**Background**

Server rooms and colocation halls buy floor-standing 19-inch rack cabinets by the row. Each cabinet holds, locks and ventilates one customer's servers. Installers roll it in, level it, join it to its neighbours, earth it and load it. After that it stays put for years while servers are exchanged. We expect to sell 20,000 a year.

**Goals**

- Room for 42 units of equipment to EIA-310-E, with square holes for cage nuts.
- Distance between front and rear mounting faces adjustable from 250 to 800 mm.
- 1,364 kg of equipment standing; 1,020 kg while being rolled.
- Servers' own fans move the air from front to rear: 8 kW at a 15 K rise. At least 0.45 m² of free opening at each end. No 12.5 mm ball may pass through the vented faces.
- Doors open at least 105 degrees beside a shut neighbour.
- Doors and side covers lock with one key. Doors, side covers and roof come off without tools. No side cover over 12 kg.
- Cables enter from above and below.

**Constraints**

- Width 600 mm, within 2 mm, to match the floor tiles. Cabinets are joined at a pitch of 600 or 609.6 mm.
- Depth at most 1,200 mm over everything. Whatever opens at the rear may sweep at most 400 mm into the aisle.
- Rolls upright through a doorway 2,100 mm high.
- Levels on a floor that is out by 15 mm.
- Empty mass at most 140 kg.
- Takes two upright power strips at the rear, each hung on two buttons 1,556 mm apart.
- At most 0.1 ohm from any cover or mounting face to the earth terminal.
- Indoor, dry air. No coating that grows conductive whiskers.
- Works cost at most 350 euros.

# The design

**58.7 mm a side**

The width decides this cabinet. Equipment panels are 482.6 mm wide and the outside is 600, so each side has 58.7 mm for a post. A post 60 wide would leave 480 between the posts, and a server could not slide in. I make the posts 55 wide, which leaves 490.

The standing load is 1,364 kg on four rails, so 341 kg or 3.35 kN a rail. With three fixings each, that is about 1.1 kN a fixing. It then runs through beams and posts into the base.

I compare a bolted aluminium frame with a welded steel one. Aluminium has a third of steel's stiffness in sections that can't grow, and it costs more per cabinet. Nobody asks for flat delivery, so bolted corners would only add joints that can slip. I weld a steel frame: four posts of 1.5 mm, three beams a side of 3 mm, a 3 mm sill at each end and a 1.5 mm header over the posts. Posts, beams and sills are S355; the header is DC01. The corners resist sway, so the side covers carry nothing and can come off.

In height, 42 units take 1,866.9 mm. The sill's top lies at 66 and the header's lower edge at 1,950, so they fit, and the whole stands 1,991 high.

**Rails that slide and still carry**

Fixed rows of bolt holes would be cheap, but every change of depth would mean taking a full-height rail out. Instead each side has three slotted tracks, and each rail hangs on three M8 square-neck bolts in their slots. The neck is 8.4 in a 9 mm slot, so it can't turn, and it rests on the slot's edge if the clamping slips. Slackening three nuts frees the rail. A small lock under each nut puts a finger into teeth in the track, at steps of 6.35 mm, so that a rail can't creep and all three heights can be set alike. A mark at every fourth step helps.

Each rail travels 362 mm, which gives 191 to 915 between faces. The rails are 95 deep, so at 191 they nearly touch back to back.

The track is 3 mm S355, stepped 10 mm away from the beam. The step makes room for the bolts' heads and for the lower lip of the side panel. Eight blind rivets hold it. The tracks are hot-dip galvanised and unpainted, because they are also the earth path: rails touch them on masked lands, and a serrated nut on a welded stud joins each track to its beam.

A hat-section channel at each rear side takes a power strip, with keyholes 1,556 apart. Six blind rivets hold it, because the beams' 3 mm of S355 is too thick for a tapping screw to cut its thread.

**Air through the doors**

8 kW at 15 K needs 8,000 / (1.2 × 1,005 × 15) = 0.44 m³/s. I perforate the doors with hexagons 11.5 across flats at a pitch of 13.5. Round holes with the same 2 mm web would open about 66% of the field; hexagons open 73%. The front has 4,880 of them at 114.5 mm², or 0.56 m², so the air passes at 0.8 m/s.

A flat perforated door would want a bar across it, in the air's way. I bow the mesh to a radius of 2,400 and spot weld its edges behind two folded stiles.

**Doors in a row**

At the rear, a single door would reach about 570 mm into the aisle against 400 allowed. Two leaves reach about 286, or 348 with the handle's lever left turned out past the edge.

At a pitch of 600, a door has no room beside the cabinet. The doors end 4 mm short of the sides, and the hinge pin stands 17 mm inside them, close under the skin, so the corner turns almost on the spot. A bracket on the post carries this pin and a second one 15 mm away. A lug in the door's corner sits on the first by weight and meets the second at 120 degrees. An open door lifts off; a further lug under the lower bracket prevents that while it is shut.

The stop is close to the hinge, and that costs strength. 100 N at the front handle, 553 mm out, gives 100 × 553 / (2 × 13) = 2,130 N at each hinge. Hence brackets of 4 mm S355 and lugs of 3 mm.

Both ends use one swing handle. A key frees the lever, a spring lifts it 30 degrees, and it turns 90. At the front it swings a cam out of a keeper. At the rear it turns a crank with pins 20 mm from its axis, which draws two 8 mm rods out of the sill and a strike on the header. The rods enter 12 mm, so they clear by 8. Locked, the crank stands at dead centre, and a push on a rod can't turn it. The active leaf traps the lip of the other, so one handle locks both.

**Covers, base and roof**

One side panel over the full height would weigh more than 15 kg in 1.2 mm steel. Two a side weigh about 9 kg each, and the middle beam between them also carries the middle track. Each hooks in at the bottom and latches at the top. The roof hooks into the front header and is held by two spring pins that are reached from inside, so locked doors lock it too. It has four open cable ports and two capped ones; the base is open.

For 1,020 kg rolling I use the castor makers' rule that three of the four share the load: (1,020 + 128) / 3 = 383 kg, so I buy low castors rated at 400 kg. Four M12 feet travel 26 mm. They start 8 mm off the floor, which leaves 18 for levelling.

**Making 20,000**

A post has five bends. On a press brake, 80,000 posts would be 400,000 strokes, so posts, beams, tracks, rails and stiles are punched in line and roll formed. That asks for one section along the length. The rear leaves, side panels and roof are turret punched and folded from DC01; the front mesh is punched and then rolled to its bow. Brackets, cams and plates are stamped. Handle housings, levers, panel latches and port liners are moulded, in V0 grades; the handles' spindles are die cast in zinc. The frame, doors and covers are powder coated; the hinge brackets, keeper, cam, crank and their pins get zinc flake, and the rods are hot-dip galvanised. The coil springs are wound from stainless wire. Castors, feet, locks, labels, the roof's spring pins and fasteners are bought.

Assembly goes from the inside out. Press in nuts and studs, weld the frame, coat it. Fit castors and feet; put the clamp bolts through the tracks before riveting these on, since their heads are shut in behind; then rails, locks and channels. Screw on hinges, hook in the roof and the panels. Stick the labels on the doors, hang these open, clip the rods to the crank, fit the front keeper, plug in the earth leads.

**Against the brief**

- 42 units, EIA-310-E: met. Hole columns 465.1 apart, 451.5 clear.
- Rail distance: met, 191 to 915 for 250 to 800. Even with the front rails fully forward, the rear rails cover the power-strip channels above about 840.
- 1,364 kg standing: to be tested. With beams of 2 mm my estimate is under 230 MPa with the rails well apart, but about 285 at their closest. The usual 1.5 against yield allows 355 / 1.5 = 237 MPa, so the beams are of 3 mm. That gives 285 × 2 / 3 = 190 MPa. The beams keep their outer size, so the middles of their walls are 14 mm apart instead of 15; at worst this adds 15%, which makes 218. That is only 8% under the limit, on an estimate, so the 3 mm section must be worked out in full before the test.
- 1,020 kg rolling: to be tested, castors and sills. The castors meet the makers' rule, 383 of 400 kg, which allows for an uneven floor by leaving one of the four out. But with one over a dip, two may carry 574 kg each. That is over their rating, so I must find castors rated for 574 kg, or get the maker's rating for this case, before release. Then the test must roll the loaded cabinet across such a dip.
- Air: free opening met, 0.54 m² at the front after coating and more at the rear, against 0.45; the flow at 8 kW is to be tested. Ball: met, the holes are 11.5, the ball 12.5.
- Door angle: met, 120 degrees for 105. Rear sweep: met, about 348 of 400 from the shut door's face with the lever turned out.
- Locks and tool-free removal: met; the six locks are keyed alike, doors lift off, panels and roof unhook, and the earth leads of doors, panels and roof unplug by hand.
- Side cover: met, about 9 of 12 kg.
- Cable entry: met, by four open roof ports and the open base.
- Width: met, 600, plus 0.16 of paint, within 2. Pitch: the joining plates have holes for both. 609.6 is met; for 600 the coated cabinet is 0.16 too wide, so the frame must shrink by that and its welding tolerance.
- Depth: met, 1,070 of 1,200 over the handles. Doorway: met, 1,991 of 2,100.
- Levelling: met, 18 mm for 15.
- Mass: met, 128 of 140 kg. The beams are 24 kg of it.
- Power strips: met, within the rail limit above.
- Earth: to be tested.
- Whiskers: met. Electroplated zinc can grow them, so I order the bought washers in zinc flake, and the screws, nuts and castors blackened.
- Cost: not costed; parts and labour must be priced against the 350 euros. Plain steel, roll forming, one post for four corners, one rail for four places and one handle for both ends serve it.

Weak spots still open: forced against its stop with 100 N, the front door twists and may keep a set of some 8 mm, so its hinge stile must be closed to a box. Pulled at 100 N while locked, the active rear leaf may bow about 5 mm; pushed as hard, the other may bow about 11 and needs an edge channel too. The lifted plastic lever should bear only about 170 N; I have yet to ask the buyer whether that and the 5 mm will do. The badge is plain ABS and must become a V0 grade.

One I don't leave open: empty with its doors open, the cabinet tips sooner on its castors than on its feet, so the feet go down first. An installer may forget that, so a label above each door handle says it: feet down before opening.

design.py (build123d, millimetres) builds the pieces and their assembly, and ends with product, the parts list, where each made piece names the folder of its shop programs. Its other words: bodies: what moves as one, the first standing still; joins: how the copies of a body hold; joints: a tree, each at 0 in the pose drawn; stops: copies that meet at the end of a range; loops: pins that close a linkage; rolls: how it runs on the floor; springs: their two ends; cables: drawn only; order: each copy with the way it comes from, and how far; show: about six seconds of the product at work; along: threaded on before the wire is fixed; carries: the load of its use; yearly: how many are made in a year; spec: the ratings, loads, sizes and flows of such a product. Part 1 of 2:

FILE: design.py
"""Server rack enclosure, 42U, 600 x 1070: welded frame, bowed mesh door, split rear doors, four side panels."""
from itertools import pairwise
from math import asin, cos, degrees, radians, sin, sqrt, tan

from build123d import *
from build123d import SkipClean


# ---- Cabinet
HALF_W, HEIGHT = 300, 1991
FRAME_Y = 487  # middle to the frame's front and rear faces
THIN, SHEET, THICK, PLATE, HEAVY = 1.2, 1.5, 2, 3, 4  # steel gauges
PILOT, CLEAR = 3.7, 5.2  # holes for the 4.8 thread-forming screws
RIVET_HOLE, CLINCH_HOLE = 5.1, 8.7  # for 4.8 blind rivets, with room for the coat, and M6 clinch nuts
CORNER_R, ROOT_R = 1, 0.4  # the mouldings' inside corners; the smaller at ribs and beside a cut-out's edge

# ---- Frame
SILL_LOW, SILL_TOP, SILL_D = 26, 66, 102
ANCHOR_X, ANCHOR_Z = 132, 40  # clinch nuts for pallet and floor brackets
POST_W, POST_D, POST_LIP, POST_STOP, PANEL_SEAT = 55, 28, 7, 19, 12
POST_L = HEIGHT - SHEET - SILL_TOP
POST_MID = SILL_TOP + POST_L / 2
FIX_X, FIX_PITCH = 259, 18  # screw line on the posts' faces
HEADER_D, HEADER_H, HEADER_LIP = 42, 41, 26
BEAM_D, BEAM_WALL, BEAM_LIP = 17, 56, 14
BEAM_X, BEAM_Y = HALF_W - BEAM_D, FRAME_Y - POST_D
BOTTOM_H, MIDDLE_H, TOP_H = 110, 104, 95
BAY_H = (HEIGHT - SILL_LOW - BOTTOM_H - MIDDLE_H - TOP_H) / 2  # opening for one side panel
BAY_Z = (SILL_LOW + BOTTOM_H, SILL_LOW + BOTTOM_H + BAY_H + MIDDLE_H)

# ---- Rails: EIA-310-E
U, UNITS, U_HOLES, SQUARE, HOLE_SPAN, OPENING = 44.45, 42, (6.35, 22.225, 38.1), 9.5, 465.1, 451.5
DEPTH_MIN, DEPTH_MAX = 191, 915
TOOTH_PITCH, TOOTH_GAP, TOOTH_H, MARK_D = 6.35, 3.2, 3.5, 3  # the rails are set in steps of 1/4 inch
RAIL_Y = (DEPTH_MAX / 2, DEPTH_MAX / 2 - 28 * TOOTH_PITCH)  # front and rear mounting faces, as delivered
RAIL_LOW, RAIL_L, RAIL_D, RAIL_LIP = 69, 1891, 95, 14
RAIL_MID = RAIL_LOW + RAIL_L / 2
RAIL_WINDOW = (30, 90)
CLAMP_Y, CLAMP_HOLE, CLAMP_NECK = 81, 9, 8.4  # M8 square-neck bolts
INDEX_DROP, INDEX_W, INDEX_LIFT = 39, 18, 4.5  # the rails' locks pass through holes this far under the bolts
TRACK_L, TRACK_D, TRACK_H, TRACK_DROP, TOOTH_ROOT = 772, 13, 34, 27, 36
TRACK_KNEE, TRACK_SLOPE = 11, 60  # its step, under the bolts' heads
TRACK_Z = (BAY_Z[0] - TRACK_H / 2, BAY_Z[1] - TRACK_H / 2, 2 * RAIL_MID - BAY_Z[0] + TRACK_H / 2 + INDEX_DROP)
TRACK_RIVETS = [s * y for s in (-1, 1) for y in (67, 200, 335, 375)]  # closer at the ends
RAIL_X = BEAM_X - TRACK_D
BOND_DROP, BOND_L = 30, 12  # an M6 stud earths each track
CHANNEL_Y, CHANNEL_W, CHANNEL_FACE, CHANNEL_D, CHANNEL_END, CHANNEL_RIVET = 416.5, 58, 30, 10, 12, 22.5
KEYHOLE_Z, KEYHOLE_SPAN = (160, 240), 1556  # buttons of an upright power strip

# ---- Castors and feet
CASTOR_X, CASTOR_PLATE, CASTOR_HOLES = 200, 64, 50
WHEEL_D, WHEEL_W, TRAIL = 50, 34, 15
FOOT_X, FOOT_Y, FOOT_D, FOOT_CLEAR, FOOT_TRAVEL = 280, 14, 32, 8, 26
FOOT_M, FOOT_PITCH, FOOT_NUT_H, FOOT_HOLE = 12, 1.75, 10, 14.8  # for a weld nut DIN 929

# ---- Doors, in the frame of one end: x to the right as seen from outside, y = 0 on the frame's face
DOOR_LOW, DOOR_GAP, EDGE_GAP, DOOR_D, LEAF_D = 69, 7, 8, 29, 31.5
DOOR_X = HALF_W - 4  # the doors end short of the sides, to open in a row of cabinets
DOOR_H = HEIGHT - DOOR_LOW
DOOR_WALL = DOOR_X - SHEET  # inner face of every door's outer edge
CELL, MESH_PITCH = 11.5, 13.5
BAND = MESH_PITCH * sqrt(3)  # two rows of hexagons
MESH_LOW, MESH_BANDS = 32, 80  # first row above the door's lower edge
FRONT_COLUMNS, LEAF_COLUMNS, LEAF_MESH_X = 31, 17, 137
BOW_R, BOW_CROWN, MESH_X = 2400, -36.5, 227  # the front mesh: radius, middle of its face, edge
STILE_SLOPE, CREST_X, CREST_R, BEVEL_X, STILE_LIP_X = 12, 246, 12, 229, 215
LAP_X = (STILE_LIP_X + MESH_X) / 2  # line of the spot welds
LAP_ANGLE = asin(LAP_X / BOW_R)
DOOR_RAIL_X, DOOR_RAIL_H = 270, 24
LEAF_GAP, LEAF_LAP, LEAF_R = 6, 10, 3
MARGIN_X = LEAF_MESH_X + LEAF_COLUMNS * MESH_PITCH / 2  # a leaf is solid from here to its hinges
STIFFENER_W, STIFFENER_D, STIFFENER_L = 30, 12, 1280
MEETING_W, MEETING_L = 18, 1900  # the channel in the active leaf's meeting edge
BUMPER_D, BUMPER_X, BUMPER_DROP = 10, 5, 14
BADGE, BADGE_T, BADGE_BAND = (70, 32), 3, 61

# ---- Hinges, keeper and baying plates
HINGE_X, HINGE_Y, HINGE_SPREAD, SWING = 283, 23.5, 720, 120
PIN_D, PIN_L, PIN_HEAD, EYE_R = 6, 16, 2, 6
STOP_R, STOP_SLOPE = 15, 30  # the stop pin's distance from the hinge pin, and the lug's edge that meets it
GUARD_X, GUARD_GAP = 262, 3  # a lug under the lower hinge keeps a shut door from being lifted
LEAF_W, LEAF_BELOW, EAR_RISE, KEEPER_RISE = 24, 17, 26, 43  # from the middle of a bracket's screws
BAYING_W, BAYING_SPREAD, BAYING_PITCHES = 18, 400, (600, 609.6)

# ---- Swing handle, about its spindle on the door's face: y up, z outward
HANDLE_X, HANDLE_Z = (270, 38), (1092, 1064)  # front, rear
HOUSING_W, HOUSING_TOP, HOUSING_LOW, HOUSING_H, WAIST_H, WALL = 36, 32, -133, 10, 7, 2
LABEL, LABEL_T, LABEL_GAP = (34, 22), 0.2, 2.5  # on the door's skin, above the housing
LEVER_W, LEVER_END, LEVER_TOP, LEVER_WALL, LOCK_Y = 22, -117, 13, 2.5, -100
HANDLE_SCREWS, HANDLE_CUT, CUT_TOP = (27, -125), (28, 132), 18
PIVOT_Z, PIVOT_D, LIFT, TURN = 7.5, 3, 30, 90
HEEL_SLOPE = 27.5  # under the lever's short end
SPINDLE_D, SPINDLE_SQUARE, CAM_Z, CAM_W, CAM_REACH = 12, 8, -9.3, 18, 30
COLLAR, COLLAR_BORE = (26, 34), (20, 25)  # round the spindle's bearing, inside the door
POP_Y, POP_SEAT, POP_D, POP_WIRE = -5.2, 3, 4, 0.5  # the lever's spring
POP_L = LEVER_TOP - LEVER_WALL - POP_SEAT
LOCK_D, LOCK_L, LOCK_HEAD, T_CAM = 13, 10.5, 16, (12.6, 5, 2.6)
LOCK_CORE, LOCK_BORE = 12.2, 12.9  # its seat as moulded, and as reamed
T_CAM_DROP = LEVER_TOP + 0.2  # from under the lock's head
THROW, ROD_D, ROD_FLAT, ROD_EYE, ROD_BITE, ROD_TIP = 20, 8, 24, 8, 12, 2
ROD_Y = (LEAF_D - THIN) / 2  # midway between the frame and the door's skin
CRANK_PIN_D, COLLAR_D, COLLAR_L, JOURNAL_L, CRANK_PIN_L = 5, 8, 1.3, 3.5, 7  # the rods turn on these pins
CLIP_D, CLIP_T = 4, 0.7  # E-clip DIN 6799
GUIDE_Z, GUIDE_W, GUIDE_H = (100, 1925), 30, 15
STRIKE_Z = HEIGHT - HEADER_H
ROD_L = (HANDLE_Z[1] - THROW - SILL_TOP + ROD_BITE, STRIKE_Z + ROD_BITE - HANDLE_Z[1] - THROW)  # eye to tip

# ---- Side panels and their latches, on the panel's face: y up, z outward
PANEL_GAP, PANEL_LIP, PANEL_LIP_L, PANEL_TILT = 2, 10, 740, 10
PANEL_X, PANEL_W, PANEL_H = HALF_W - SHEET, 2 * (BEAM_Y - PANEL_GAP), BAY_H - PANEL_GAP
PANEL_D = POST_STOP - SHEET
RIB_DROP, RIB_W, RIB_D, RIB_FLANGE, RIB_L = 200, 60, 10, 14, 880
LATCH_DROP, BEZEL_W, BEZEL_LOW, BEZEL_TOP = 74, 38, -13, 53  # about the lock
LATCH_W, LATCH_LOW, LATCH_TOP, LATCH_SCREW = 32, -10.5, 50, (12.2, 15)
BOLT_W, FORK_W, BOLT_T, BOLT_BITE, STROKE, CUP_LOW, RAMP_D = 24, 18, 4, 7, 9, 27, 10  # the bolt reaches past the beam's rounded edge
BOLT_Z = BEAM_X - PANEL_X - 0.8  # the bolt's face, just behind the beam
LATCH_BACK = BOLT_Z - BOLT_T - 0.2
LOCK_SEAT = BOLT_Z - 0.3 + T_CAM_DROP
RETURN_SEAT, RETURN_Z, RETURN_D, RETURN_WIRE = 9, -11.5, 7, 0.6  # the slider's spring

# ---- Roof
ROOF_Z, ROOF_D, ROOF_TILT = HEIGHT - SHEET, 22, 5
ROOF_W, ROOF_L = 2 * (BEAM_X - PANEL_GAP), 2 * (FRAME_Y - HEADER_D - PANEL_GAP)
CATCH_X, CATCH_DROP, CATCH_SLOT, TAB_W, TAB_L = 110, 15, (30, 6.4), 26, 12
PLUNGER_D, PLUNGER_SHANK, PLUNGER_TRAVEL = 6, 8.3, 8
PORT, BIG_PORT, PORT_R, PORT_WALL = (171, 54), (240, 92), 6, 1.6  # clear sizes
PORT_PLAY = 0.4  # round a liner's skirt and over its barbs
SIDE_PORTS = [(x, y) for x in (238, -238) for y in (230, -115)]
MIDDLE_PORT_Y, BIG_PORT_Y = -70, 220

LOW = (Align.CENTER, Align.CENTER, Align.MIN)
HIGH = (Align.CENTER, Align.CENTER, Align.MAX)
CUT = Mode.SUBTRACT


# ---------------------------------------------------------------- sheet metal
def strip(points, t, radii=None):
    """Section of bent sheet. The points follow one face and the metal lies to their left; inside radii are t unless given."""
    near = [Vector(p) for p in points]
    ways = [(b - a).normalized() for a, b in pairwise(near)]
    left = [Vector(-w.Y, w.X) for w in ways]
    far = [p + (a + b) * t / (1 + a.dot(b)) for p, a, b in zip(near, left[:1] + left, left + left[-1:])]
    bends = list(zip(radii or [t] * len(ways), [a.cross(b).Z > 0 for a, b in pairwise(ways)]))
    with BuildSketch() as section:
        with BuildLine():
            FilletPolyline(near, radius=[r + t * outside for r, outside in bends])
            FilletPolyline(far, radius=[r + t * (not outside) for r, outside in bends])
            Line(near[0], far[0])
            Line(near[-1], far[-1])
        make_face()
    return section.sketch


def trough(width, depth, t, r=None):
    """Section of an upside-down U, with its back on y = 0."""
    return strip([(width / 2, -depth), (width / 2, 0), (-width / 2, 0), (-width / 2, -depth)], t, r and [r, r])


def mesh_outline(columns, bands):
    """Border of a field of hexagons; it zigzags through the webs."""
    lower = [((k - columns) * MESH_PITCH / 2, -BAND / (3 if k % 2 else 6)) for k in range(2 * columns + 1)]
    return Wire.make_polygon(lower + [(x, y + bands * BAND) for x, y in lower[::-1]])


def mesh_band(columns):
    """Two staggered rows of hexagons: one face with inner wires."""
    corners = [Vector(0, CELL / sqrt(3)).rotate(Axis.Z, 60 * k) for k in range(6)]
    centres = [Vector((k + 1 - columns) * MESH_PITCH / 2, k % 2 * BAND / 2) for k in range(2 * columns - 1)]
    return Face(mesh_outline(columns, 1), [Wire.make_polygon([c + p for p in corners]) for c in centres])


def perforate(blank, fields):
    """Opens each field (x, first band, columns, bands) of a door's skin and fills it with a pattern of punched bands."""
    frame, tiles = blank, []
    for x, first, columns, bands in fields:
        start = Plane.XZ.location * Pos(x, MESH_LOW + first * BAND)
        frame -= extrude(start * Face(mesh_outline(columns, bands)), 2 * DOOR_D, dir=(0, -1, 0))
        band = (blank & extrude(start * mesh_band(columns), 2 * DOOR_D, dir=(0, -1, 0))).solid()
        tiles += [Pos(0, 0, k * BAND) * band for k in range(bands)]
    with SkipClean():
        return frame.fuse(*tiles, glue=True)


# ---------------------------------------------------------------- mouldings
def rounded(plan, grow=0):
    """A core's plan, with its corners rounded."""
    r = CORNER_R + 0.2
    with BuildSketch() as core:
        add(plan)
        offset(amount=-r)
        offset(amount=r + grow)
    return core.sketch


def recess(plan, depth, taper=1):
    """What a core leaves free, up or down from a plan: drafted, and rounded at its floor."""
    with BuildPart() as core:
        extrude(plan, depth, dir=(0, 0, 1), taper=taper)
        fillet(core.edges().group_by(Axis.Z)[-1 if depth > 0 else 0], CORNER_R)
    return core.part


def roots(part, z):
    """Edges at height z where a wall stands on a floor."""
    return part.edges().filter_by_position(Axis.Z, z - 0.001, z + 0.001).filter_by(lambda edge: edge.is_interior)


# ---------------------------------------------------------------- frame
SILL_Y = SILL_D / 2 - DOOR_D  # the sill's middle, behind the frame's face


def make_sill():
    depth, bend = SILL_TOP - SILL_LOW, 2 * PLATE
    with BuildPart() as sill:
        extrude(Plane.YZ * trough(SILL_D, depth, PLATE), HALF_W - bend, both=True)
        extrude(Plane.XZ * trough(2 * HALF_W, depth, PLATE), SILL_D / 2 - bend, both=True)
        with Locations((0, (PLATE - SILL_D) / 2, -depth)):  # the plinth's face closes the corners
            Box(2 * HALF_W, PLATE, depth - bend - PLATE, align=LOW)
        with BuildSketch():
            with Locations((CASTOR_X, 0), (-CASTOR_X, 0)), GridLocations(CASTOR_HOLES, CASTOR_HOLES, 2, 2):
                Circle(3)  # M6 clinch studs
            with Locations((FOOT_X, FOOT_Y - SILL_Y), (-FOOT_X, FOOT_Y - SILL_Y)):
                Circle(FOOT_HOLE / 2)
            with Locations((HANDLE_X[1], -ROD_Y - SILL_Y)):
                Circle(ROD_D / 2 + 0.5)
        extrude(amount=-PLATE, mode=CUT)
        with BuildSketch(Plane.XZ.offset(SILL_D / 2)):
            with Locations((ANCHOR_X, ANCHOR_Z - SILL_TOP), (-ANCHOR_X, ANCHOR_Z - SILL_TOP)):
                Circle(CLINCH_HOLE / 2)
        extrude(amount=-PLATE, mode=CUT)
    return sill.part


def make_post():
    """Alike at both ends, so that it serves all four corners. Its back is open behind the clinch nuts, for the press."""
    section = [(POST_LIP - POST_W, POST_D), (-POST_W, POST_D), (-POST_W, 0), (0, 0), (0, POST_D), (-POST_STOP, POST_D), (-POST_STOP, POST_D + PANEL_SEAT)]
    heights = [z + s * FIX_PITCH / 2 for z in (-HINGE_SPREAD, 0, HINGE_SPREAD) for s in (-1, 1)]
    with BuildPart() as post:
        extrude(strip(section, SHEET), POST_L / 2, both=True)
        with BuildSketch(Plane.XZ):
            with Locations([(FIX_X - HALF_W, z) for z in heights]):
                Circle(CLINCH_HOLE / 2)
            with Locations([(FIX_X - HALF_W, s * BAYING_SPREAD) for s in (-1, 1)]):
                Circle(PILOT / 2)
        extrude(amount=-SHEET, mode=CUT)
    return post.part


def make_header():
    """Its top caps the posts."""
    with BuildPart() as header:
        extrude(Plane.YZ * strip([(HEADER_D, -HEADER_LIP), (HEADER_D, 0), (0, 0), (0, -HEADER_H)], SHEET), HALF_W, both=True)
        with BuildSketch():
            with Locations((HALF_W, 0), (-HALF_W, 0)):
                Rectangle(2 * POST_W, 6 * SHEET)  # the face butts between the posts
                with Locations((0, HEADER_D)):
                    Rectangle(2 * HALF_W - ROOF_W, 2 * (HEADER_D - POST_D))  # the lip ends short of the beams
        extrude(amount=-HEADER_H, mode=CUT)
        with BuildSketch(Plane.XZ.offset(-HEADER_D)):
            with Locations([(s * CATCH_X, CATCH_SLOT[1] / 2 - CATCH_DROP - SHEET) for s in (-1, 1)]):
                Rectangle(*CATCH_SLOT)
        extrude(amount=SHEET, mode=CUT)
    return header.part


def beam(height, upper, lower, hole_z):
    """Lipped channel, from its lower outer edge; the taller lip takes the track."""
    section = [(-BEAM_D, lower), (-BEAM_D, 0), (0, 0), (0, height), (-BEAM_D, height), (-BEAM_D, height - upper)]
    with BuildPart() as part:
        extrude(Plane.XZ * strip(section, PLATE), BEAM_Y, both=True)
        with BuildSketch(Plane.YZ.offset(-BEAM_D)):
            with Locations([(y, hole_z) for y in TRACK_RIVETS]):
                Circle(RIVET_HOLE / 2)
            with Locations((-CHANNEL_Y, hole_z), (CHANNEL_Y, hole_z)), GridLocations(2 * CHANNEL_RIVET, 0, 2, 1):
                Circle(RIVET_HOLE / 2)
        extrude(amount=PLATE, mode=CUT)
    return part.part


def make_top_beam():
    return beam(TOP_H, BEAM_LIP, BEAM_WALL, TRACK_Z[2] - TRACK_DROP - HEIGHT + TOP_H)


def make_middle_beam():
    return beam(MIDDLE_H, BEAM_WALL, BEAM_LIP, MIDDLE_H - TRACK_H / 2 - TRACK_DROP)


def make_bottom_beam():
    with BuildPart() as part:
        add(beam(BOTTOM_H, BEAM_WALL, BEAM_LIP, BOTTOM_H - TRACK_H / 2 - TRACK_DROP))
        with Locations([(0, s * (FRAME_Y - SILL_Y), 0) for s in (-1, 1)]):  # notched over the sills
            Box(3 * BEAM_D, SILL_D, SILL_TOP - SILL_LOW, align=LOW, mode=CUT)
    return part.part


def make_track():
    """Slotted for the rail clamps and toothed for their locks, with a mark at every fourth step."""
    x, travel = PLATE - TRACK_D, (DEPTH_MAX - DEPTH_MIN) / 2
    section = [(0, -TOOTH_ROOT - TOOTH_H), (0, x / tan(radians(TRACK_SLOPE)) - TRACK_KNEE), (x, -TRACK_KNEE), (x, TRACK_H / 2)]
    steps = [DEPTH_MAX / 2 - CLAMP_Y - k * TOOTH_PITCH for k in range(round(travel / TOOTH_PITCH) + 1)]
    with BuildPart() as track:
        extrude(Plane.XZ * strip(section, PLATE), TRACK_L / 2, both=True)
        with BuildSketch(Plane.YZ):
            with Locations([(s * ((DEPTH_MAX + DEPTH_MIN) / 4 - CLAMP_Y), 0) for s in (-1, 1)]):
                Rectangle(travel + CLAMP_NECK, CLAMP_HOLE)  # its ends stop the bolt
            with Locations([(s * y, -TOOTH_ROOT - TOOTH_H) for s in (-1, 1) for y in steps]):
                Rectangle(TOOTH_GAP, 2 * TOOTH_H)
            with Locations([(s * y, (CLAMP_HOLE + TRACK_H) / 4) for s in (-1, 1) for y in steps[::4]]):
                Circle(MARK_D / 2)
            with Locations([(y, -TRACK_DROP) for y in TRACK_RIVETS]):
                Circle(RIVET_HOLE / 2)
            with Locations((0, -BOND_DROP)):
                Circle(4)  # clears the stud's flange
        extrude(amount=-TRACK_D, mode=CUT)
    return track.part


def make_mounting_rail():
    """EIA-310-E square holes for cage nuts. Turned over, it serves the other side."""
    with BuildPart() as rail:
        extrude(strip([(OPENING / 2 - RAIL_X, 0), (0, 0), (0, RAIL_D), (-RAIL_LIP, RAIL_D)], THICK), RAIL_L / 2, both=True)
        with BuildSketch(Plane.XZ):
            with Locations([(HOLE_SPAN / 2 - RAIL_X, (u - UNITS / 2) * U + z) for u in range(UNITS) for z in U_HOLES]):
                Rectangle(SQUARE, SQUARE)
        extrude(amount=-THICK, mode=CUT)
        with BuildSketch(Plane.YZ):
            with Locations([(CLAMP_Y, s * (z - drop - RAIL_MID)) for z in TRACK_Z for drop in (0, INDEX_DROP) for s in (-1, 1)]):
                Rectangle(CLAMP_HOLE, CLAMP_HOLE)
            with Locations((CLAMP_Y / 2, 0)), GridLocations(0, 4 * U, 1, 10):
                RectangleRounded(*RAIL_WINDOW, 4)
        extrude(amount=-THICK, mode=CUT)
    return rail.part

def make_rail_lock():
    """About its clamp bolt. Its finger reaches through the rail into the track's teeth, and drops clear when the nut is slack."""
    back, low, tip = -THICK - SHEET, -TOOTH_ROOT - 0.5 - SHEET, TRACK_D - 0.5
    neck, finger = CLAMP_HOLE / 2 - 0.3, TOOTH_GAP / 2 - 0.2
    with BuildPart() as lock:
        extrude(Plane.XZ * strip([(back, 14), (back, low), (tip, low)], SHEET), INDEX_W / 2, both=True)
        with BuildSketch(Plane.YZ) as face:
            Polygon((0, 14), (0, low), (neck, low), (neck, low + 8), (INDEX_W / 2, low + 20), (INDEX_W / 2, 14), align=None)
            mirror(about=Plane.YZ)
            fillet(face.vertices().group_by(Axis.Y)[-1].filter_by(lambda v: abs(v.X) > neck), 3)
            with Locations((0, INDEX_LIFT / 2)):
                SlotOverall(8 + INDEX_LIFT, CLAMP_NECK, rotation=90, mode=CUT)  # M8
            with Locations((0, low / 2)):  # pilot hole
                Circle(2, mode=CUT)
        extrude(amount=TRACK_D, both=True, mode=Mode.INTERSECT)
        with BuildSketch():
            Polygon((tip - 7, neck), (tip - PLATE, finger), (tip, finger), (tip, neck), align=None)
            mirror(about=Plane.XZ)
        extrude(amount=low, mode=CUT)
    return lock.part

def make_cable_channel():
    """From its lowest rivets. A hat section: the power strip's buttons have room behind its face, and the rivets' heads lie below it."""
    span = TRACK_Z[2] - TRACK_Z[0]
    keyholes = [(0, z + k * KEYHOLE_SPAN) for z in KEYHOLE_Z for k in (0, 1)]
    x, y = SHEET - CHANNEL_D, CHANNEL_FACE / 2 - SHEET
    section = [(0, -CHANNEL_W / 2), (0, -y), (x, -y), (x, y), (0, y), (0, CHANNEL_W / 2)]
    with BuildPart() as channel:
        extrude(Pos(0, 0, -CHANNEL_END) * strip(section, SHEET), span + 2 * CHANNEL_END, dir=(0, 0, 1))
        with BuildSketch(Plane.YZ):
            with Locations([(s * CHANNEL_RIVET, z - TRACK_Z[0]) for z in TRACK_Z for s in (-1, 1)]):
                Circle(RIVET_HOLE / 2)
            with Locations(keyholes):
                SlotOverall(22, 7, rotation=90)
                with Locations((0, 12)):
                    Circle(7)
            with Locations((0, span / 2)), GridLocations(2 * CHANNEL_RIVET, 200, 2, 6):  # for cable ties
                SlotOverall(24, 5, rotation=90)
        extrude(amount=-CHANNEL_D, mode=CUT)
    return channel.part


def make_baying_plate():
    """Stowed upright; swung across, it reaches the next cabinet's post at either pitch."""
    reach = [pitch - 2 * FIX_X for pitch in BAYING_PITCHES]
    with BuildPart() as plate:
        with BuildSketch():
            SlotCenterPoint((0, -reach[1] / 2), (0, 0), BAYING_W)
            with Locations((0, 0), (0, -reach[0]), (0, -reach[1])):
                Circle(CLEAR / 2, mode=CUT)
        extrude(amount=THIN)
    return plate.part


# ---------------------------------------------------------------- hinges and keepers
def bracket_leaf(rise):
    """The leaf that hinge bracket and keeper share, about its two screws, up to the end of its bend."""
    with BuildPart() as leaf:
        extrude(Plane.YZ * strip([(0, -LEAF_BELOW), (0, rise), (-2 * HEAVY - 1, rise)], HEAVY), LEAF_W / 2, both=True)
        fillet(leaf.edges().filter_by(Axis.Y).group_by(Axis.Z)[0], HEAVY)
        with BuildSketch(Plane.XZ):
            with GridLocations(0, FIX_PITCH, 1, 2):
                Circle(3.3)  # M6
        extrude(amount=HEAVY, mode=CUT)
    return leaf.part


BRACKET_PINS = [(HINGE_X - FIX_X - r, -HINGE_Y) for r in (0, STOP_R)]  # hinge pin, stop pin


def hinge_bracket_blank():
    (x, y), side = BRACKET_PINS[0], LEAF_W / 2
    with BuildPart() as bracket:
        add(bracket_leaf(EAR_RISE))
        with BuildSketch(Plane.XY.offset(EAR_RISE)) as ear:
            Polygon((-side, -2 * HEAVY), (-side, y - EYE_R), (x, y - EYE_R), (x, y + EYE_R), (side, y + EYE_R), (side, -2 * HEAVY), align=None)
            fillet(ear.vertices().sort_by_distance((-side, y - EYE_R))[0], EYE_R)
            fillet(ear.vertices().sort_by_distance((side, y + EYE_R))[0], 3)
            with Locations((x, y)):
                Circle(EYE_R)
        extrude(amount=-HEAVY)
    return bracket.part


def make_hinge_bracket():
    """Its ear reaches into the door's corner, and carries the hinge pin and the stop pin."""
    with BuildPart() as bracket:
        add(hinge_bracket_blank())
        with Locations((0, 0, EAR_RISE)), Locations(BRACKET_PINS):
            Hole(PIN_D / 2 + 0.05, HEAVY)
    return bracket.part


def make_hinge_pin():
    with BuildPart() as pin:
        Cylinder(PIN_D / 2, HEAVY + PIN_L, align=LOW)
        chamfer(pin.edges().group_by(Axis.Z)[-1], 1)
        Cylinder(5, PIN_HEAD, align=HIGH)
    return pin.part


def hinge_lug(skin, slope, radius):
    """About its pin: a gusset for the corner of a door whose skin is so far in front. Its tail meets the stop pin."""
    wall, hub, along = DOOR_WALL - HINGE_X, STOP_R - PIN_D / 2 - 1, Vector(1, 0).rotate(Axis.Z, STOP_SLOPE)
    touch = Vector(-STOP_R, 0).rotate(Axis.Z, -SWING) + along.rotate(Axis.Z, -90) * PIN_D / 2
    tail, corner, toe = touch + along * (wall - touch.X) / along.X, *[Vector(x, x * tan(radians(slope)) - skin) for x in (wall, -hub)]
    with BuildPart() as lug:
        with BuildSketch() as plan:
            Polygon(toe, corner, tail, touch - along * 4, (-4, hub - 4), (-hub, 0), align=None)
            fillet(plan.vertices().sort_by_distance(corner)[0], radius)
            Circle(PIN_D / 2 + 0.2, mode=CUT)
        extrude(amount=PLATE)
    return lug.part


LEAF_SKIN = LEAF_D - THIN - HINGE_Y


def make_leaf_lug():
    return hinge_lug(LEAF_SKIN, 0, LEAF_R)


def make_stile_lug():
    return hinge_lug(-stile_face(HINGE_X) - SHEET / cos(radians(STILE_SLOPE)) - HINGE_Y, STILE_SLOPE, SHEET)


def ear_tops(hand):
    """Heights of the ears of a right-hand (1) or left-hand (-1) pair of hinges."""
    return [POST_MID + z + hand * (EAR_RISE - HEAVY / 2) + HEAVY / 2 for z in (-HINGE_SPREAD, HINGE_SPREAD)]


def hinge_notches(hand):
    """Ways for the ears through a door's edge, long enough for it to lift off."""
    with BuildPart() as notches:
        with Locations([(hand * DOOR_WALL, (2 - HINGE_Y) / 2, z + 1 - DOOR_LOW) for z in ear_tops(hand)]):
            Box(2 * HEAVY, HINGE_Y - 2, HEAVY + PIN_HEAD + PIN_L + 4, align=HIGH)
    return notches.part


def stile_face(x):
    """Depth of the stile's sloping face."""
    return -DOOR_D - (DOOR_X - x) * tan(radians(STILE_SLOPE))


# Handles in the frame of their end
FRONT_HANDLE = Pos(HANDLE_X[0], stile_face(HANDLE_X[0]), HANDLE_Z[0]) * Rot(0, 0, STILE_SLOPE) * Plane.XZ.location
REAR_HANDLE = Pos(HANDLE_X[1], -LEAF_D, HANDLE_Z[1]) * Plane.XZ.location


def make_keeper():
    """A fork for the front cam, which enters by a funnel and draws the door on to its bumpers."""
    side, end, back = LEAF_W / 2, CAM_W / 2 + 2, CAM_Z - HEAVY - 1.5
    fork = [(-14, back), (end, back), (end, CAM_Z), (-7, CAM_Z), (-13, CAM_Z + 2.5), (-13, CAM_Z + 6), (end + 7, CAM_Z + 6), (end + 7, back - 5)]
    fork = [(FRONT_HANDLE * Pos(x, 0, z)).position - Vector(FIX_X, 0, HANDLE_Z[0]) for x, z in fork]
    with BuildPart() as keeper:
        add(bracket_leaf(KEEPER_RISE))
        with BuildSketch(Plane.XY.offset(KEEPER_RISE)) as ear:
            Polygon((-side, -2 * HEAVY), (-side, -2 * HEAVY - 8), *fork, (side, -2 * HEAVY - 3), (side, -2 * HEAVY), align=None)
            fillet(ear.vertices().filter_by(lambda v: v.Y < -2 * HEAVY - 1), SHEET)
        extrude(amount=-HEAVY)
    return keeper.part


def make_rod_guide():
    """Two on the door guide the rods; a third on the header is the upper rod's strike, and a fourth on the sill the doors' stop."""
    with BuildPart() as guide:
        extrude(Plane.YZ * strip([(-ROD_Y - 9, 0), (0, 0), (0, GUIDE_H)], THICK), GUIDE_W / 2, both=True)
        fillet(guide.edges().filter_by(Axis.Z).group_by(Axis.Y)[0] + guide.edges().filter_by(Axis.Y).group_by(Axis.Z)[-1], 3)
        with Locations((0, -ROD_Y)):
            Hole(ROD_D / 2 + 0.5)
    return guide.part


# ---------------------------------------------------------------- doors, from their lower edge
def lap(x):
    """Point on the back of the stile's lip, which lies on the bow."""
    return Vector(x, BOW_CROWN + BOW_R * (1 - cos(LAP_ANGLE)) + (x - LAP_X) * tan(LAP_ANGLE))


def stile_section():
    lip = [lap(x) + Vector(sin(LAP_ANGLE), -cos(LAP_ANGLE)) * SHEET for x in (STILE_LIP_X, BEVEL_X)]
    return strip([*lip, (CREST_X, stile_face(CREST_X)), (DOOR_X, -DOOR_D), (DOOR_X, -EDGE_GAP)], SHEET, [SHEET, CREST_R, SHEET])


def mesh_section():
    half = degrees(asin(MESH_X / BOW_R))
    with BuildSketch() as section:
        with BuildLine():
            outer, inner = [CenterArc((0, BOW_CROWN + BOW_R), r, -90 - half, 2 * half) for r in (BOW_R, BOW_R - SHEET)]
            Line(outer @ 0, inner @ 0)
            Line(outer @ 1, inner @ 1)
        make_face()
    return section.sketch


def handle_cutout():
    with BuildSketch() as cutout:
        with Locations((0, CUT_TOP - HANDLE_CUT[1] / 2)):
            Rectangle(*HANDLE_CUT)
        with Locations([(0, y) for y in HANDLE_SCREWS]):
            Circle(1.6)
    return cutout.sketch


def make_hinge_stile():
    with BuildPart() as stile:
        extrude(Rot(0, 180, 0) * stile_section(), DOOR_H, dir=(0, 0, 1))
        add(hinge_notches(-1), mode=CUT)
    return stile.part


def make_lock_stile():
    with BuildPart() as stile:
        extrude(stile_section(), DOOR_H, dir=(0, 0, 1))
        extrude(Pos(0, 0, -DOOR_LOW) * FRONT_HANDLE * handle_cutout(), SHEET, both=True, mode=CUT)
    return stile.part


FRONT_FIELDS = [(0, 0, FRONT_COLUMNS, MESH_BANDS)]
PASSIVE_FIELDS = [(-LEAF_MESH_X, 0, LEAF_COLUMNS, MESH_BANDS)]
# The active leaf stays solid round its handle and under both rod guides
ACTIVE_FIELDS = [(LEAF_MESH_X + short * MESH_PITCH / 2, first, LEAF_COLUMNS - short, bands) for first, bands, short in ((0, 2, 3), (2, 33, 0), (35, 9, 3), (44, 33, 0), (77, 3, 3))]


def front_mesh_blank():
    with BuildPart() as blank:
        extrude(mesh_section(), DOOR_H, dir=(0, 0, 1))
    return blank.part


def make_front_mesh():
    return perforate(front_mesh_blank(), FRONT_FIELDS)


def make_door_rail():
    """Closes the front door at top and bottom; its flange meets the bumper."""
    root = DOOR_GAP + 3 * SHEET
    with BuildPart() as rail:
        with BuildSketch() as web:
            Polygon((0, -root), lap(0), lap(MESH_X) + (0, 0.3), (CREST_X, stile_face(CREST_X) + 1), (DOOR_WALL, -DOOR_D), (DOOR_WALL, -root), align=None)
            add([stile_section(), mesh_section()], mode=CUT)
            add(web.faces().sort_by(SortBy.AREA)[-1], mode=Mode.REPLACE)
            mirror(about=Plane.YZ)
        extrude(amount=SHEET, dir=(0, 0, 1))
        extrude(Plane.YZ * strip([(-root, 0), (-DOOR_GAP, 0), (-DOOR_GAP, DOOR_RAIL_H)], SHEET), DOOR_RAIL_X, both=True)
    return rail.part


def leaf_blank(meeting_edge):
    """A right-hand rear leaf, folded on all four sides."""
    inner, outer, bend = LEAF_GAP / 2, DOOR_WALL + THIN, LEAF_R + THIN
    with BuildPart() as leaf:
        section = strip([*meeting_edge, (inner, -LEAF_D), (outer, -LEAF_D), (outer, -EDGE_GAP)], THIN, [LEAF_R] * (len(meeting_edge) + 1))
        extrude(Pos(0, 0, 2 * THIN) * section, DOOR_H - 4 * THIN, dir=(0, 0, 1))
        ends = strip([(-DOOR_GAP - 2, DOOR_H), (-LEAF_D, DOOR_H), (-LEAF_D, 0), (-DOOR_GAP - 2, 0)], THIN)
        extrude(Plane.YZ.offset(inner + bend) * ends, outer - inner - 2 * bend, dir=(1, 0, 0))
    return leaf.part


def active_leaf_blank():
    with BuildPart() as leaf:
        add(leaf_blank([(LEAF_GAP / 2, -DOOR_GAP - THIN)]))
        add(hinge_notches(1), mode=CUT)
        extrude(Pos(0, 0, -DOOR_LOW) * REAR_HANDLE * handle_cutout(), THIN, both=True, mode=CUT)
        with Locations((HANDLE_X[1], -ROD_Y + 4, 0)):  # way for the lower rod
            Box(2 * ROD_D, 20, THIN, align=LOW, mode=CUT)
    return leaf.part


def passive_leaf_blank():
    """Its lip lies under the active leaf's edge."""
    return leaf_blank([(-LEAF_LAP, -DOOR_GAP - THIN), (LEAF_GAP / 2, -DOOR_GAP - THIN)]).mirror(Plane.YZ) - hinge_notches(-1)


def make_active_leaf():
    return perforate(active_leaf_blank(), ACTIVE_FIELDS)


def make_passive_leaf():
    return perforate(passive_leaf_blank(), PASSIVE_FIELDS)


def make_leaf_stiffener():
    """About the leaf's hinged corner, which it closes to a box against twisting."""
    section = [(MARGIN_X - DOOR_WALL + 1, 0), (-STIFFENER_W, 0), (-STIFFENER_W, STIFFENER_D - THIN), (0, STIFFENER_D - THIN), (0, LEAF_D - THIN - EDGE_GAP)]
    with BuildPart() as stiffener:
        extrude(strip(section, THIN), STIFFENER_L / 2, both=True)
        with BuildSketch(Plane.XZ):
            with Locations((-STIFFENER_W / 2, 0)), GridLocations(0, 160, 1, 8):
                SlotOverall(90, 14, rotation=90)
        extrude(amount=-STIFFENER_D, mode=CUT)
    return stiffener.part


MEETING_D = LEAF_D - DOOR_GAP - 2 * THIN


def make_edge_stiffener():
    """Carries a pull on the handle to the rods. The crank turns between its legs."""
    with BuildPart() as stiffener:
        extrude(Rot(0, 0, 90) * trough(MEETING_D, MEETING_W, SHEET), MEETING_L / 2, both=True)
    return stiffener.part


def make_badge():
    with BuildPart() as badge:
        with BuildSketch():
            Ellipse(BADGE[0] / 2, BADGE[1] / 2)
        extrude(amount=BADGE_T)
        fillet(badge.edges().group_by(Axis.Z)[-1], 2)
        with BuildSketch():  # hollow pegs, which locate it in two hexagons
            with GridLocations(2 * MESH_PITCH, 0, 2, 1):
                Circle(CELL / 2 - 0.3)
                Circle(CELL / 2 - 1.8, mode=CUT)
        extrude(amount=-3)
    return badge.part


def make_label():
    """Tells the installer to lower the feet before a door is opened."""
    with BuildPart() as label:
        with BuildSketch():
            RectangleRounded(*LABEL, 2)
        extrude(amount=LABEL_T)
    return label.part


# ---------------------------------------------------------------- swing handle
def lever_plan(grow):
    with BuildSketch() as plan:
        Circle(LEVER_W / 2 + grow)
        with Locations((0, (LEVER_END - grow) / 2)):
            Rectangle(LEVER_W + 2 * grow, grow - LEVER_END)
        fillet(plan.vertices().group_by(Axis.Y)[0], 5 + grow)
    return plan.sketch


def make_handle_housing():
    length, middle = HOUSING_TOP - HOUSING_LOW, (HOUSING_TOP + HOUSING_LOW) / 2
    pocket = LEVER_W / 2 + 4
    waist_l, waist_y = pocket - LEVER_END + 2, (LEVER_END + pocket) / 2
    with BuildPart() as housing:
        with BuildSketch():
            with Locations((0, middle)):
                RectangleRounded(HOUSING_W, length, 4)
        extrude(amount=HOUSING_H, taper=1.5)
        fillet(housing.edges().group_by(Axis.Z)[-1], 1.5)
        with BuildSketch(mode=Mode.PRIVATE) as cored:  # from the door's side
            with Locations((0, middle)):
                RectangleRounded(HOUSING_W - 2 * WALL, length - 2 * WALL, 2)
            add(lever_plan(0.5 + WALL), mode=CUT)
            Circle(pocket + WALL, mode=CUT)
            Rectangle(COLLAR[0] + 1, COLLAR[1] + 1, mode=CUT)  # footing for the collar
            with Locations([(0, y) for y in HANDLE_SCREWS]):  # bosses, tied to the walls by ribs
                Circle(3, mode=CUT)
                Rectangle(1.2, 19, mode=CUT)
            with Locations((0, waist_y)), GridLocations(0, waist_l + WALL, 1, 2):  # cross walls under the waist's steps
                Rectangle(HOUSING_W, WALL, mode=CUT)
        for face in rounded(cored.sketch).faces():
            add(recess(face, (WAIST_H if abs(face.center().Y - waist_y) < waist_l / 2 else HOUSING_H) - WALL), mode=CUT)
        with Locations((0, waist_y, WAIST_H)):  # the waist is low, for the lever to swing over
            Box(HOUSING_W, waist_l, HOUSING_H, align=LOW, mode=CUT)
        with BuildSketch(mode=Mode.PRIVATE) as bed:  # trough for the lever
            add(lever_plan(0.6))
            Circle(pocket)
        add(recess(Pos(0, 0, WAIST_H) * bed.sketch, WALL - WAIST_H), mode=CUT)
        with BuildSketch():  # collar
            RectangleRounded(*COLLAR, 1.5)
            RectangleRounded(*COLLAR_BORE, CORNER_R, mode=CUT)
        extrude(amount=CAM_Z - HEAVY, taper=0.6)
        for side in (-1, 1):  # ways for the cam; the two corners that are left stop both ends of its turn
            with BuildSketch(Plane.XY.offset(CAM_Z - HEAVY), mode=Mode.PRIVATE) as swept:
                with Locations((side * CAM_W / 2, side * CAM_W / 2)):
                    Rectangle(2 * CAM_W + 0.15, 2 * CAM_W + 0.15)
            add(recess(swept.sketch, HEAVY + 0.4 + CORNER_R), mode=CUT)
        with BuildSketch():  # bearing
            Circle(SPINDLE_D / 2 + 2.7)
        extrude(amount=CAM_Z + 0.4, taper=1)
        fillet(roots(housing, 0), ROOT_R)
        with BuildSketch(Plane.XY.offset(WALL)):
            Circle(SPINDLE_D / 2 + 0.22)
        extrude(amount=CAM_Z - WALL, taper=0.5, mode=CUT)
        with BuildSketch():  # way for the lock's cam
            with Locations((0, LOCK_Y)):
                RectangleRounded(T_CAM[1] + 1.4, T_CAM[0] + 3, 1)
        extrude(amount=WALL, mode=CUT)
        with BuildSketch():
            with Locations([(0, y) for y in HANDLE_SCREWS]):
                Circle(1.2)
        extrude(amount=HOUSING_H - 1.1, taper=0.6, mode=CUT)
    return housing.part


LEVER_LOW = WALL + 0.4
HEEL = Pos(0, 0, PIVOT_Z) * Rot(HEEL_SLOPE, 0, 0) * Pos(0, 0, LEVER_LOW - PIVOT_Z)  # its tip stops the lifted lever on the trough's floor


def lever_moulding():
    with BuildPart() as lever:
        extrude(Pos(0, 0, LEVER_LOW) * lever_plan(0), LEVER_TOP - LEVER_LOW, taper=1)
        fillet(lever.edges().group_by(Axis.Z)[-1], 2.5)
        with BuildSketch(mode=Mode.PRIVATE) as cored:
            add(lever_plan(-LEVER_WALL))
            with Locations((0, -25), (0, -60)):  # ribs
                Rectangle(LEVER_W, 1.5, mode=CUT)
        add(recess(Pos(0, 0, LEVER_LOW) * rounded(cored.sketch), LEVER_TOP - LEVER_WALL - LEVER_LOW), mode=CUT)
        with BuildSketch(Plane.XY.offset(LEVER_LOW)):  # boss for the lock
            with Locations((0, LOCK_Y)):
                Circle(LOCK_D / 2 + LEVER_WALL)
        extrude(amount=LEVER_TOP - LEVER_WALL - LEVER_LOW, taper=-1)
        with BuildSketch(Plane.XY.offset(LEVER_TOP)):
            with Locations((0, LOCK_Y)):
                Circle(LOCK_CORE / 2)
        extrude(amount=-LEVER_TOP, taper=-0.6, mode=CUT)
        with Locations(HEEL):
            Box(2 * LEVER_W, 2 * LEVER_W, 10, align=HIGH, mode=CUT)
    return lever.part


def make_lever():
    with BuildPart() as lever:
        add(lever_moulding())
        with Locations(Location((0, 0, PIVOT_Z), (0, 90, 0))):
            Hole(PIVOT_D / 2 + 0.1)
        with Locations((0, LOCK_Y)):
            Hole(LOCK_BORE / 2)
    return lever.part


def spindle_casting():
    over_pin = LEVER_TOP - LEVER_WALL - PIVOT_Z - 0.3
    with BuildPart() as spindle:
        with BuildSketch(Plane.XY.offset(WALL)):
            with Locations((0, -1.5)):
                SlotOverall(16, 14.5)
        extrude(amount=PIVOT_Z + over_pin - WALL, taper=1.5)
        with Locations(Pos(0, 0, PIVOT_Z) * Rot(-LIFT, 0, 0) * Pos(0, 0, over_pin)):  # this slope clears the lifted lever's back
            Box(30, 30, 10, align=LOW, mode=CUT)
        with BuildSketch(Plane.XY.offset(WALL)):
            Circle(SPINDLE_D / 2)
        extrude(amount=CAM_Z - WALL, taper=0.5)
        with BuildSketch(Plane.XY.offset(CAM_Z)):
            RectangleRounded(SPINDLE_SQUARE, SPINDLE_SQUARE, 1)
        extrude(amount=0.3 - HEAVY, taper=1)
        with BuildSketch(Plane.XY.offset(POP_SEAT)):  # pocket for the spring, and one that cores the head
            with Locations((0, POP_Y)):
                Circle(POP_D / 2 + 0.15)
            with Locations((0, 1)):
                RectangleRounded(8, 4, 1)
        extrude(amount=POP_L, taper=-2, mode=CUT)
    return spindle.part


SPINDLE_END, SPINDLE_BORE, SPINDLE_THREAD = CAM_Z + 0.3 - HEAVY, 14, 11


def make_spindle():
    with BuildPart() as spindle:
        add(spindle_casting())
        with Locations(Location((0, 0, PIVOT_Z), (0, 90, 0))):
            Hole(PIVOT_D / 2)
        with Locations(Location((0, 0, SPINDLE_END), (180, 0, 0))):  # M4
            Hole(2, SPINDLE_THREAD)
            Hole(1.65, SPINDLE_BORE)
        with Locations((0, 0, SPINDLE_END + SPINDLE_BORE)):  # the drill's point
            Cone(1.65, 0, 1, align=LOW, mode=CUT)
    return spindle.part


def make_cam():
    with BuildPart() as cam:
        with BuildSketch() as outline:
            with Locations((0, (CAM_W - CAM_REACH) / 2)):
                Rectangle(CAM_W, CAM_REACH + CAM_W)
            fillet(outline.vertices().group_by(Axis.Y)[0], 6)
            fillet(outline.vertices().group_by(Axis.Y)[-1], 2)
            RectangleRounded(SPINDLE_SQUARE + 0.1, SPINDLE_SQUARE + 0.1, 0.8, mode=CUT)
        extrude(amount=-HEAVY)
    return cam.part


def make_crank():
    with BuildPart() as crank:
        with BuildSketch():
            SlotCenterToCenter(2 * THROW, CAM_W, rotation=90)
            RectangleRounded(SPINDLE_SQUARE + 0.1, SPINDLE_SQUARE + 0.1, 0.8, mode=CUT)
            with GridLocations(0, 2 * THROW, 1, 2):
                Circle(CRANK_PIN_D / 2 + 0.05, mode=CUT)
        extrude(amount=-HEAVY)
    return crank.part


CLIP_Z = COLLAR_L + JOURNAL_L

def make_crank_pin():
    """From the crank's inner face: a spigot, the collar that is welded on, and a journal with the clip's groove."""
    return turned((CRANK_PIN_D, 0.5 - HEAVY, 0), (COLLAR_D, 0, COLLAR_L), (CRANK_PIN_D, COLLAR_L, CLIP_Z),
                  (CLIP_D, CLIP_Z, CLIP_Z + CLIP_T + 0.05), (CRANK_PIN_D, CLIP_Z + CLIP_T + 0.05, CRANK_PIN_L))


def lock_rod(length):
    """Along y from its eye, which is hammered flat."""
    end = Plane.XZ.offset(ROD_EYE)
    with BuildPart() as rod:
        with BuildSketch(end):
            Rectangle(1.96 * ROD_D, 0.4 * ROD_D)
        extrude(amount=-ROD_FLAT)
        with BuildSketch(end.offset(-ROD_FLAT)):
            Rectangle(1.96 * ROD_D, 0.4 * ROD_D)
        with BuildSketch(end.offset(-ROD_FLAT - 1.2 * ROD_D)):
            Circle(ROD_D / 2)
        loft()
        with BuildSketch(end.offset(-ROD_FLAT - 1.2 * ROD_D)):
            Circle(ROD_D / 2)
        extrude(amount=ROD_FLAT + 1.2 * ROD_D - ROD_EYE - length)
        chamfer(rod.edges().group_by(Axis.Y)[-1], ROD_TIP)
        Hole(CRANK_PIN_D / 2 + 0.15)
    return rod.part


def make_lower_rod():
    return lock_rod(ROD_L[0])


def make_upper_rod():
    return lock_rod(ROD_L[1])


def coil(outer, wire, length):
    with BuildPart() as spring:
        Cylinder(outer / 2, length, align=LOW)
        Hole(outer / 2 - wire)
    return spring.part


def make_lever_spring():
    return coil(POP_D, POP_WIRE, POP_L)

# ---------------------------------------------------------------- side panels, from the middle of their lower edge
LATCH_Y = BAY_H - LATCH_DROP


def make_side_panel():
    bend, short = 2 * THIN, 3 * THIN - PANEL_D
    with BuildPart() as panel:
        extrude(Plane.XZ.offset(-bend) * trough(PANEL_W, PANEL_D, THIN), PANEL_H - 2 * bend, dir=(0, 1, 0))
        extrude(Plane.YZ * strip([(PANEL_H, short), (PANEL_H, 0), (0, 0), (0, short)], THIN), PANEL_W / 2 - bend, both=True)
        extrude(Plane.YZ * strip([(0, short), (0, THIN - PANEL_D), (-PANEL_LIP, THIN - PANEL_D)], THIN), PANEL_LIP_L / 2, both=True)  # hooks behind the beam
        with Locations((0, LATCH_Y + (LATCH_LOW + LATCH_TOP) / 2)):
            Box(LATCH_W + 0.8, LATCH_TOP - LATCH_LOW + 0.8, THIN, align=HIGH, mode=CUT)
    return panel.part


def make_panel_stiffener():
    x, z = RIB_W / 2, THIN - RIB_D
    with BuildPart() as rib:
        extrude(Plane.YZ * strip([(x + RIB_FLANGE, 0), (x, 0), (x, z), (-x, z), (-x, 0), (-x - RIB_FLANGE, 0)], THIN), RIB_L / 2, both=True)
    return rib.part


def latch_moulding():
    length, middle, guide = LATCH_TOP - LATCH_LOW, (LATCH_TOP + LATCH_LOW) / 2, BOLT_Z + 0.2
    with BuildPart() as housing:
        with BuildSketch():
            with Locations((0, (BEZEL_TOP + BEZEL_LOW) / 2)):
                RectangleRounded(BEZEL_W, BEZEL_TOP - BEZEL_LOW, 4)
        extrude(amount=SHEET)
        chamfer(housing.edges().group_by(Axis.Z)[-1], 0.5)
        with BuildSketch():
            with Locations((0, middle)):
                RectangleRounded(LATCH_W, length, 2)
        extrude(amount=LATCH_BACK, taper=0.5)
        fillet(roots(housing, 0), ROOT_R)
        with BuildSketch(mode=Mode.PRIVATE) as floor:
            with Locations((0, middle)):
                Rectangle(LATCH_W - 2 * WALL, length - 2 * WALL)
            with Locations([(s * LATCH_SCREW[0], LATCH_SCREW[1]) for s in (-1, 1)]):  # screw bosses, which end the stroke
                RectangleRounded(6, 2 * (CUP_LOW - STROKE - LATCH_SCREW[1]), 1, mode=CUT)
            Circle(LOCK_HEAD / 2 + 1.3, mode=CUT)  # boss for the lock
            with Locations((0, RETURN_SEAT + 3)):  # the spring's seat and its two cheeks
                RectangleRounded(RETURN_D + 4, 10, ROOT_R, mode=CUT)
        mouth = rounded(floor.sketch, -LATCH_BACK * tan(radians(0.5)))
        add(recess(Pos(0, 0, LATCH_BACK) * mouth, -LATCH_BACK, 0.5), mode=CUT)
        with BuildSketch(Plane.XY.offset(guide), mode=Mode.PRIVATE) as bed:  # for the spring
            with Locations((0, RETURN_SEAT + 5)):
                Rectangle(RETURN_D + 0.7, 10.3)
        add(recess(bed.sketch, -guide, 0.5), mode=CUT)
        with BuildSketch(Plane.XY.offset(guide)):  # ways for the fork and the bolt
            Rectangle(FORK_W + 0.6, 2 * CUP_LOW)
            with Locations((0, LATCH_TOP)):
                Rectangle(BOLT_W + 0.6, 4 * WALL)
        extrude(amount=LATCH_BACK, mode=CUT)
        with BuildSketch():  # finger window
            with Locations((0, (CUP_LOW - STROKE + LATCH_TOP) / 2 - 1)):
                RectangleRounded(LATCH_W - 9, LATCH_TOP - CUP_LOW + STROKE - 6, 3)
        extrude(amount=SHEET, mode=CUT)
        with BuildSketch(Plane.XY.offset(LOCK_SEAT)):
            Circle(LOCK_HEAD / 2 + 0.1)
        extrude(amount=SHEET - LOCK_SEAT, taper=-1, mode=CUT)
        with BuildSketch(Plane.XY.offset(LOCK_SEAT)):
            Circle(LOCK_CORE / 2)
        extrude(amount=guide, taper=-0.6, mode=CUT)
        with BuildSketch(Plane.XY.offset(LATCH_BACK)):
            with Locations([(s * LATCH_SCREW[0], LATCH_SCREW[1]) for s in (-1, 1)]):
                Circle(1.2)
        extrude(amount=-LATCH_BACK - WALL, taper=0.6, mode=CUT)
    return housing.part


def make_latch_housing():
    with BuildPart() as housing:
        add(latch_moulding())
        Hole(LOCK_BORE / 2)
    return housing.part


def make_slider():
    """Bolt, finger cup, and a fork that only passes the lock's cam when that stands upright."""
    tip, cup_top, back = LATCH_DROP + BOLT_BITE, LATCH_TOP - WALL, BOLT_Z - BOLT_T
    cup_w, cup_l, ramp = LATCH_W - 2 * WALL - 0.5, cup_top - CUP_LOW, BOLT_BITE + 1
    with BuildPart() as slider:
        with BuildSketch(Plane.XY.offset(back), mode=Mode.PRIVATE) as outline:
            with Locations((0, (tip + CUP_LOW) / 2)):
                Rectangle(BOLT_W, tip - CUP_LOW)
            with Locations((0, CUP_LOW + cup_l / 2)):
                RectangleRounded(cup_w, cup_l, 1)
            with Locations((0, T_CAM[1] / 2 + 0.5)):
                Rectangle(FORK_W / 2, CUP_LOW, align=(Align.MAX, Align.MIN))
            Circle(T_CAM[0] / 2 + 0.5, mode=CUT)  # the cam sweeps under this prong, and stands under the other
            with Locations((0, T_CAM[1] / 2 + 0.5)):
                Rectangle(FORK_W / 2, CUP_LOW, align=(Align.MIN, Align.MIN))
            Rectangle(T_CAM[1] + 1.4, T_CAM[0] + 2 * STROKE + 1, mode=CUT)
        with Locations((0, 0, back)):  # the plate of bolt and fork, which carries the cup
            Box(LATCH_W, 2 * tip, BOLT_T, align=LOW)
        with BuildSketch(Plane.XY.offset(BOLT_Z)):
            with Locations((0, CUP_LOW + cup_l / 2)):
                RectangleRounded(cup_w, cup_l, 1)
        extrude(amount=-BOLT_Z - 0.3, taper=0.5)
        fillet(slider.edges().group_by(Axis.Z)[-1], CORNER_R / 2)  # clears the housing's rounded corners
        fillet(roots(slider, BOLT_Z), ROOT_R)
        extrude(outline.sketch, -back, mode=Mode.INTERSECT)
        with BuildSketch(Plane.XY.offset(-0.3), mode=Mode.PRIVATE) as cup:
            with Locations((0, CUP_LOW + cup_l / 2)):
                RectangleRounded(cup_w - 2 * WALL, cup_l - 2 * WALL, 2)
        add(recess(cup.sketch, BOLT_Z + 0.3), mode=CUT)
        with BuildSketch(Plane.XY.offset(back)):  # three ribs make the ramp
            with Locations((0, tip - 10)), GridLocations(9, 0, 3, 1):
                Rectangle(2, 18)
        extrude(amount=BOLT_T - RAMP_D - 1, taper=1)
        fillet(roots(slider, back), ROOT_R)
        with BuildSketch(Plane.YZ):
            Polygon((tip, BOLT_Z - 1), (tip - ramp, BOLT_Z - 1 - RAMP_D), (tip, BOLT_Z - 1 - RAMP_D), align=None)
        extrude(amount=BOLT_W, both=True, mode=CUT)
    return slider.part


def make_latch_plate():
    """Shuts the slider in; its legs hold the housing in the panel."""
    x, back = LATCH_W / 2 + 2.8, LATCH_BACK - THIN
    with BuildPart() as plate:
        extrude(Plane.XZ * strip([(-x, -THIN), (-x, back), (x, back), (x, -THIN)], THIN), LATCH_TOP, dir=(0, 1, 0))
        with Locations([(s * LATCH_SCREW[0], LATCH_SCREW[1], LATCH_BACK) for s in (-1, 1)]):
            Hole(1.6, THIN)
    return plate.part


def make_latch_spring():
    return coil(RETURN_D, RETURN_WIRE, CUP_LOW - RETURN_SEAT)


# ---------------------------------------------------------------- roof
PORTS = [Location((x, y), 90) for x, y in SIDE_PORTS] + [Pos(0, MIDDLE_PORT_Y)]
PLUNGER_Z = PLUNGER_D / 2 - CATCH_DROP
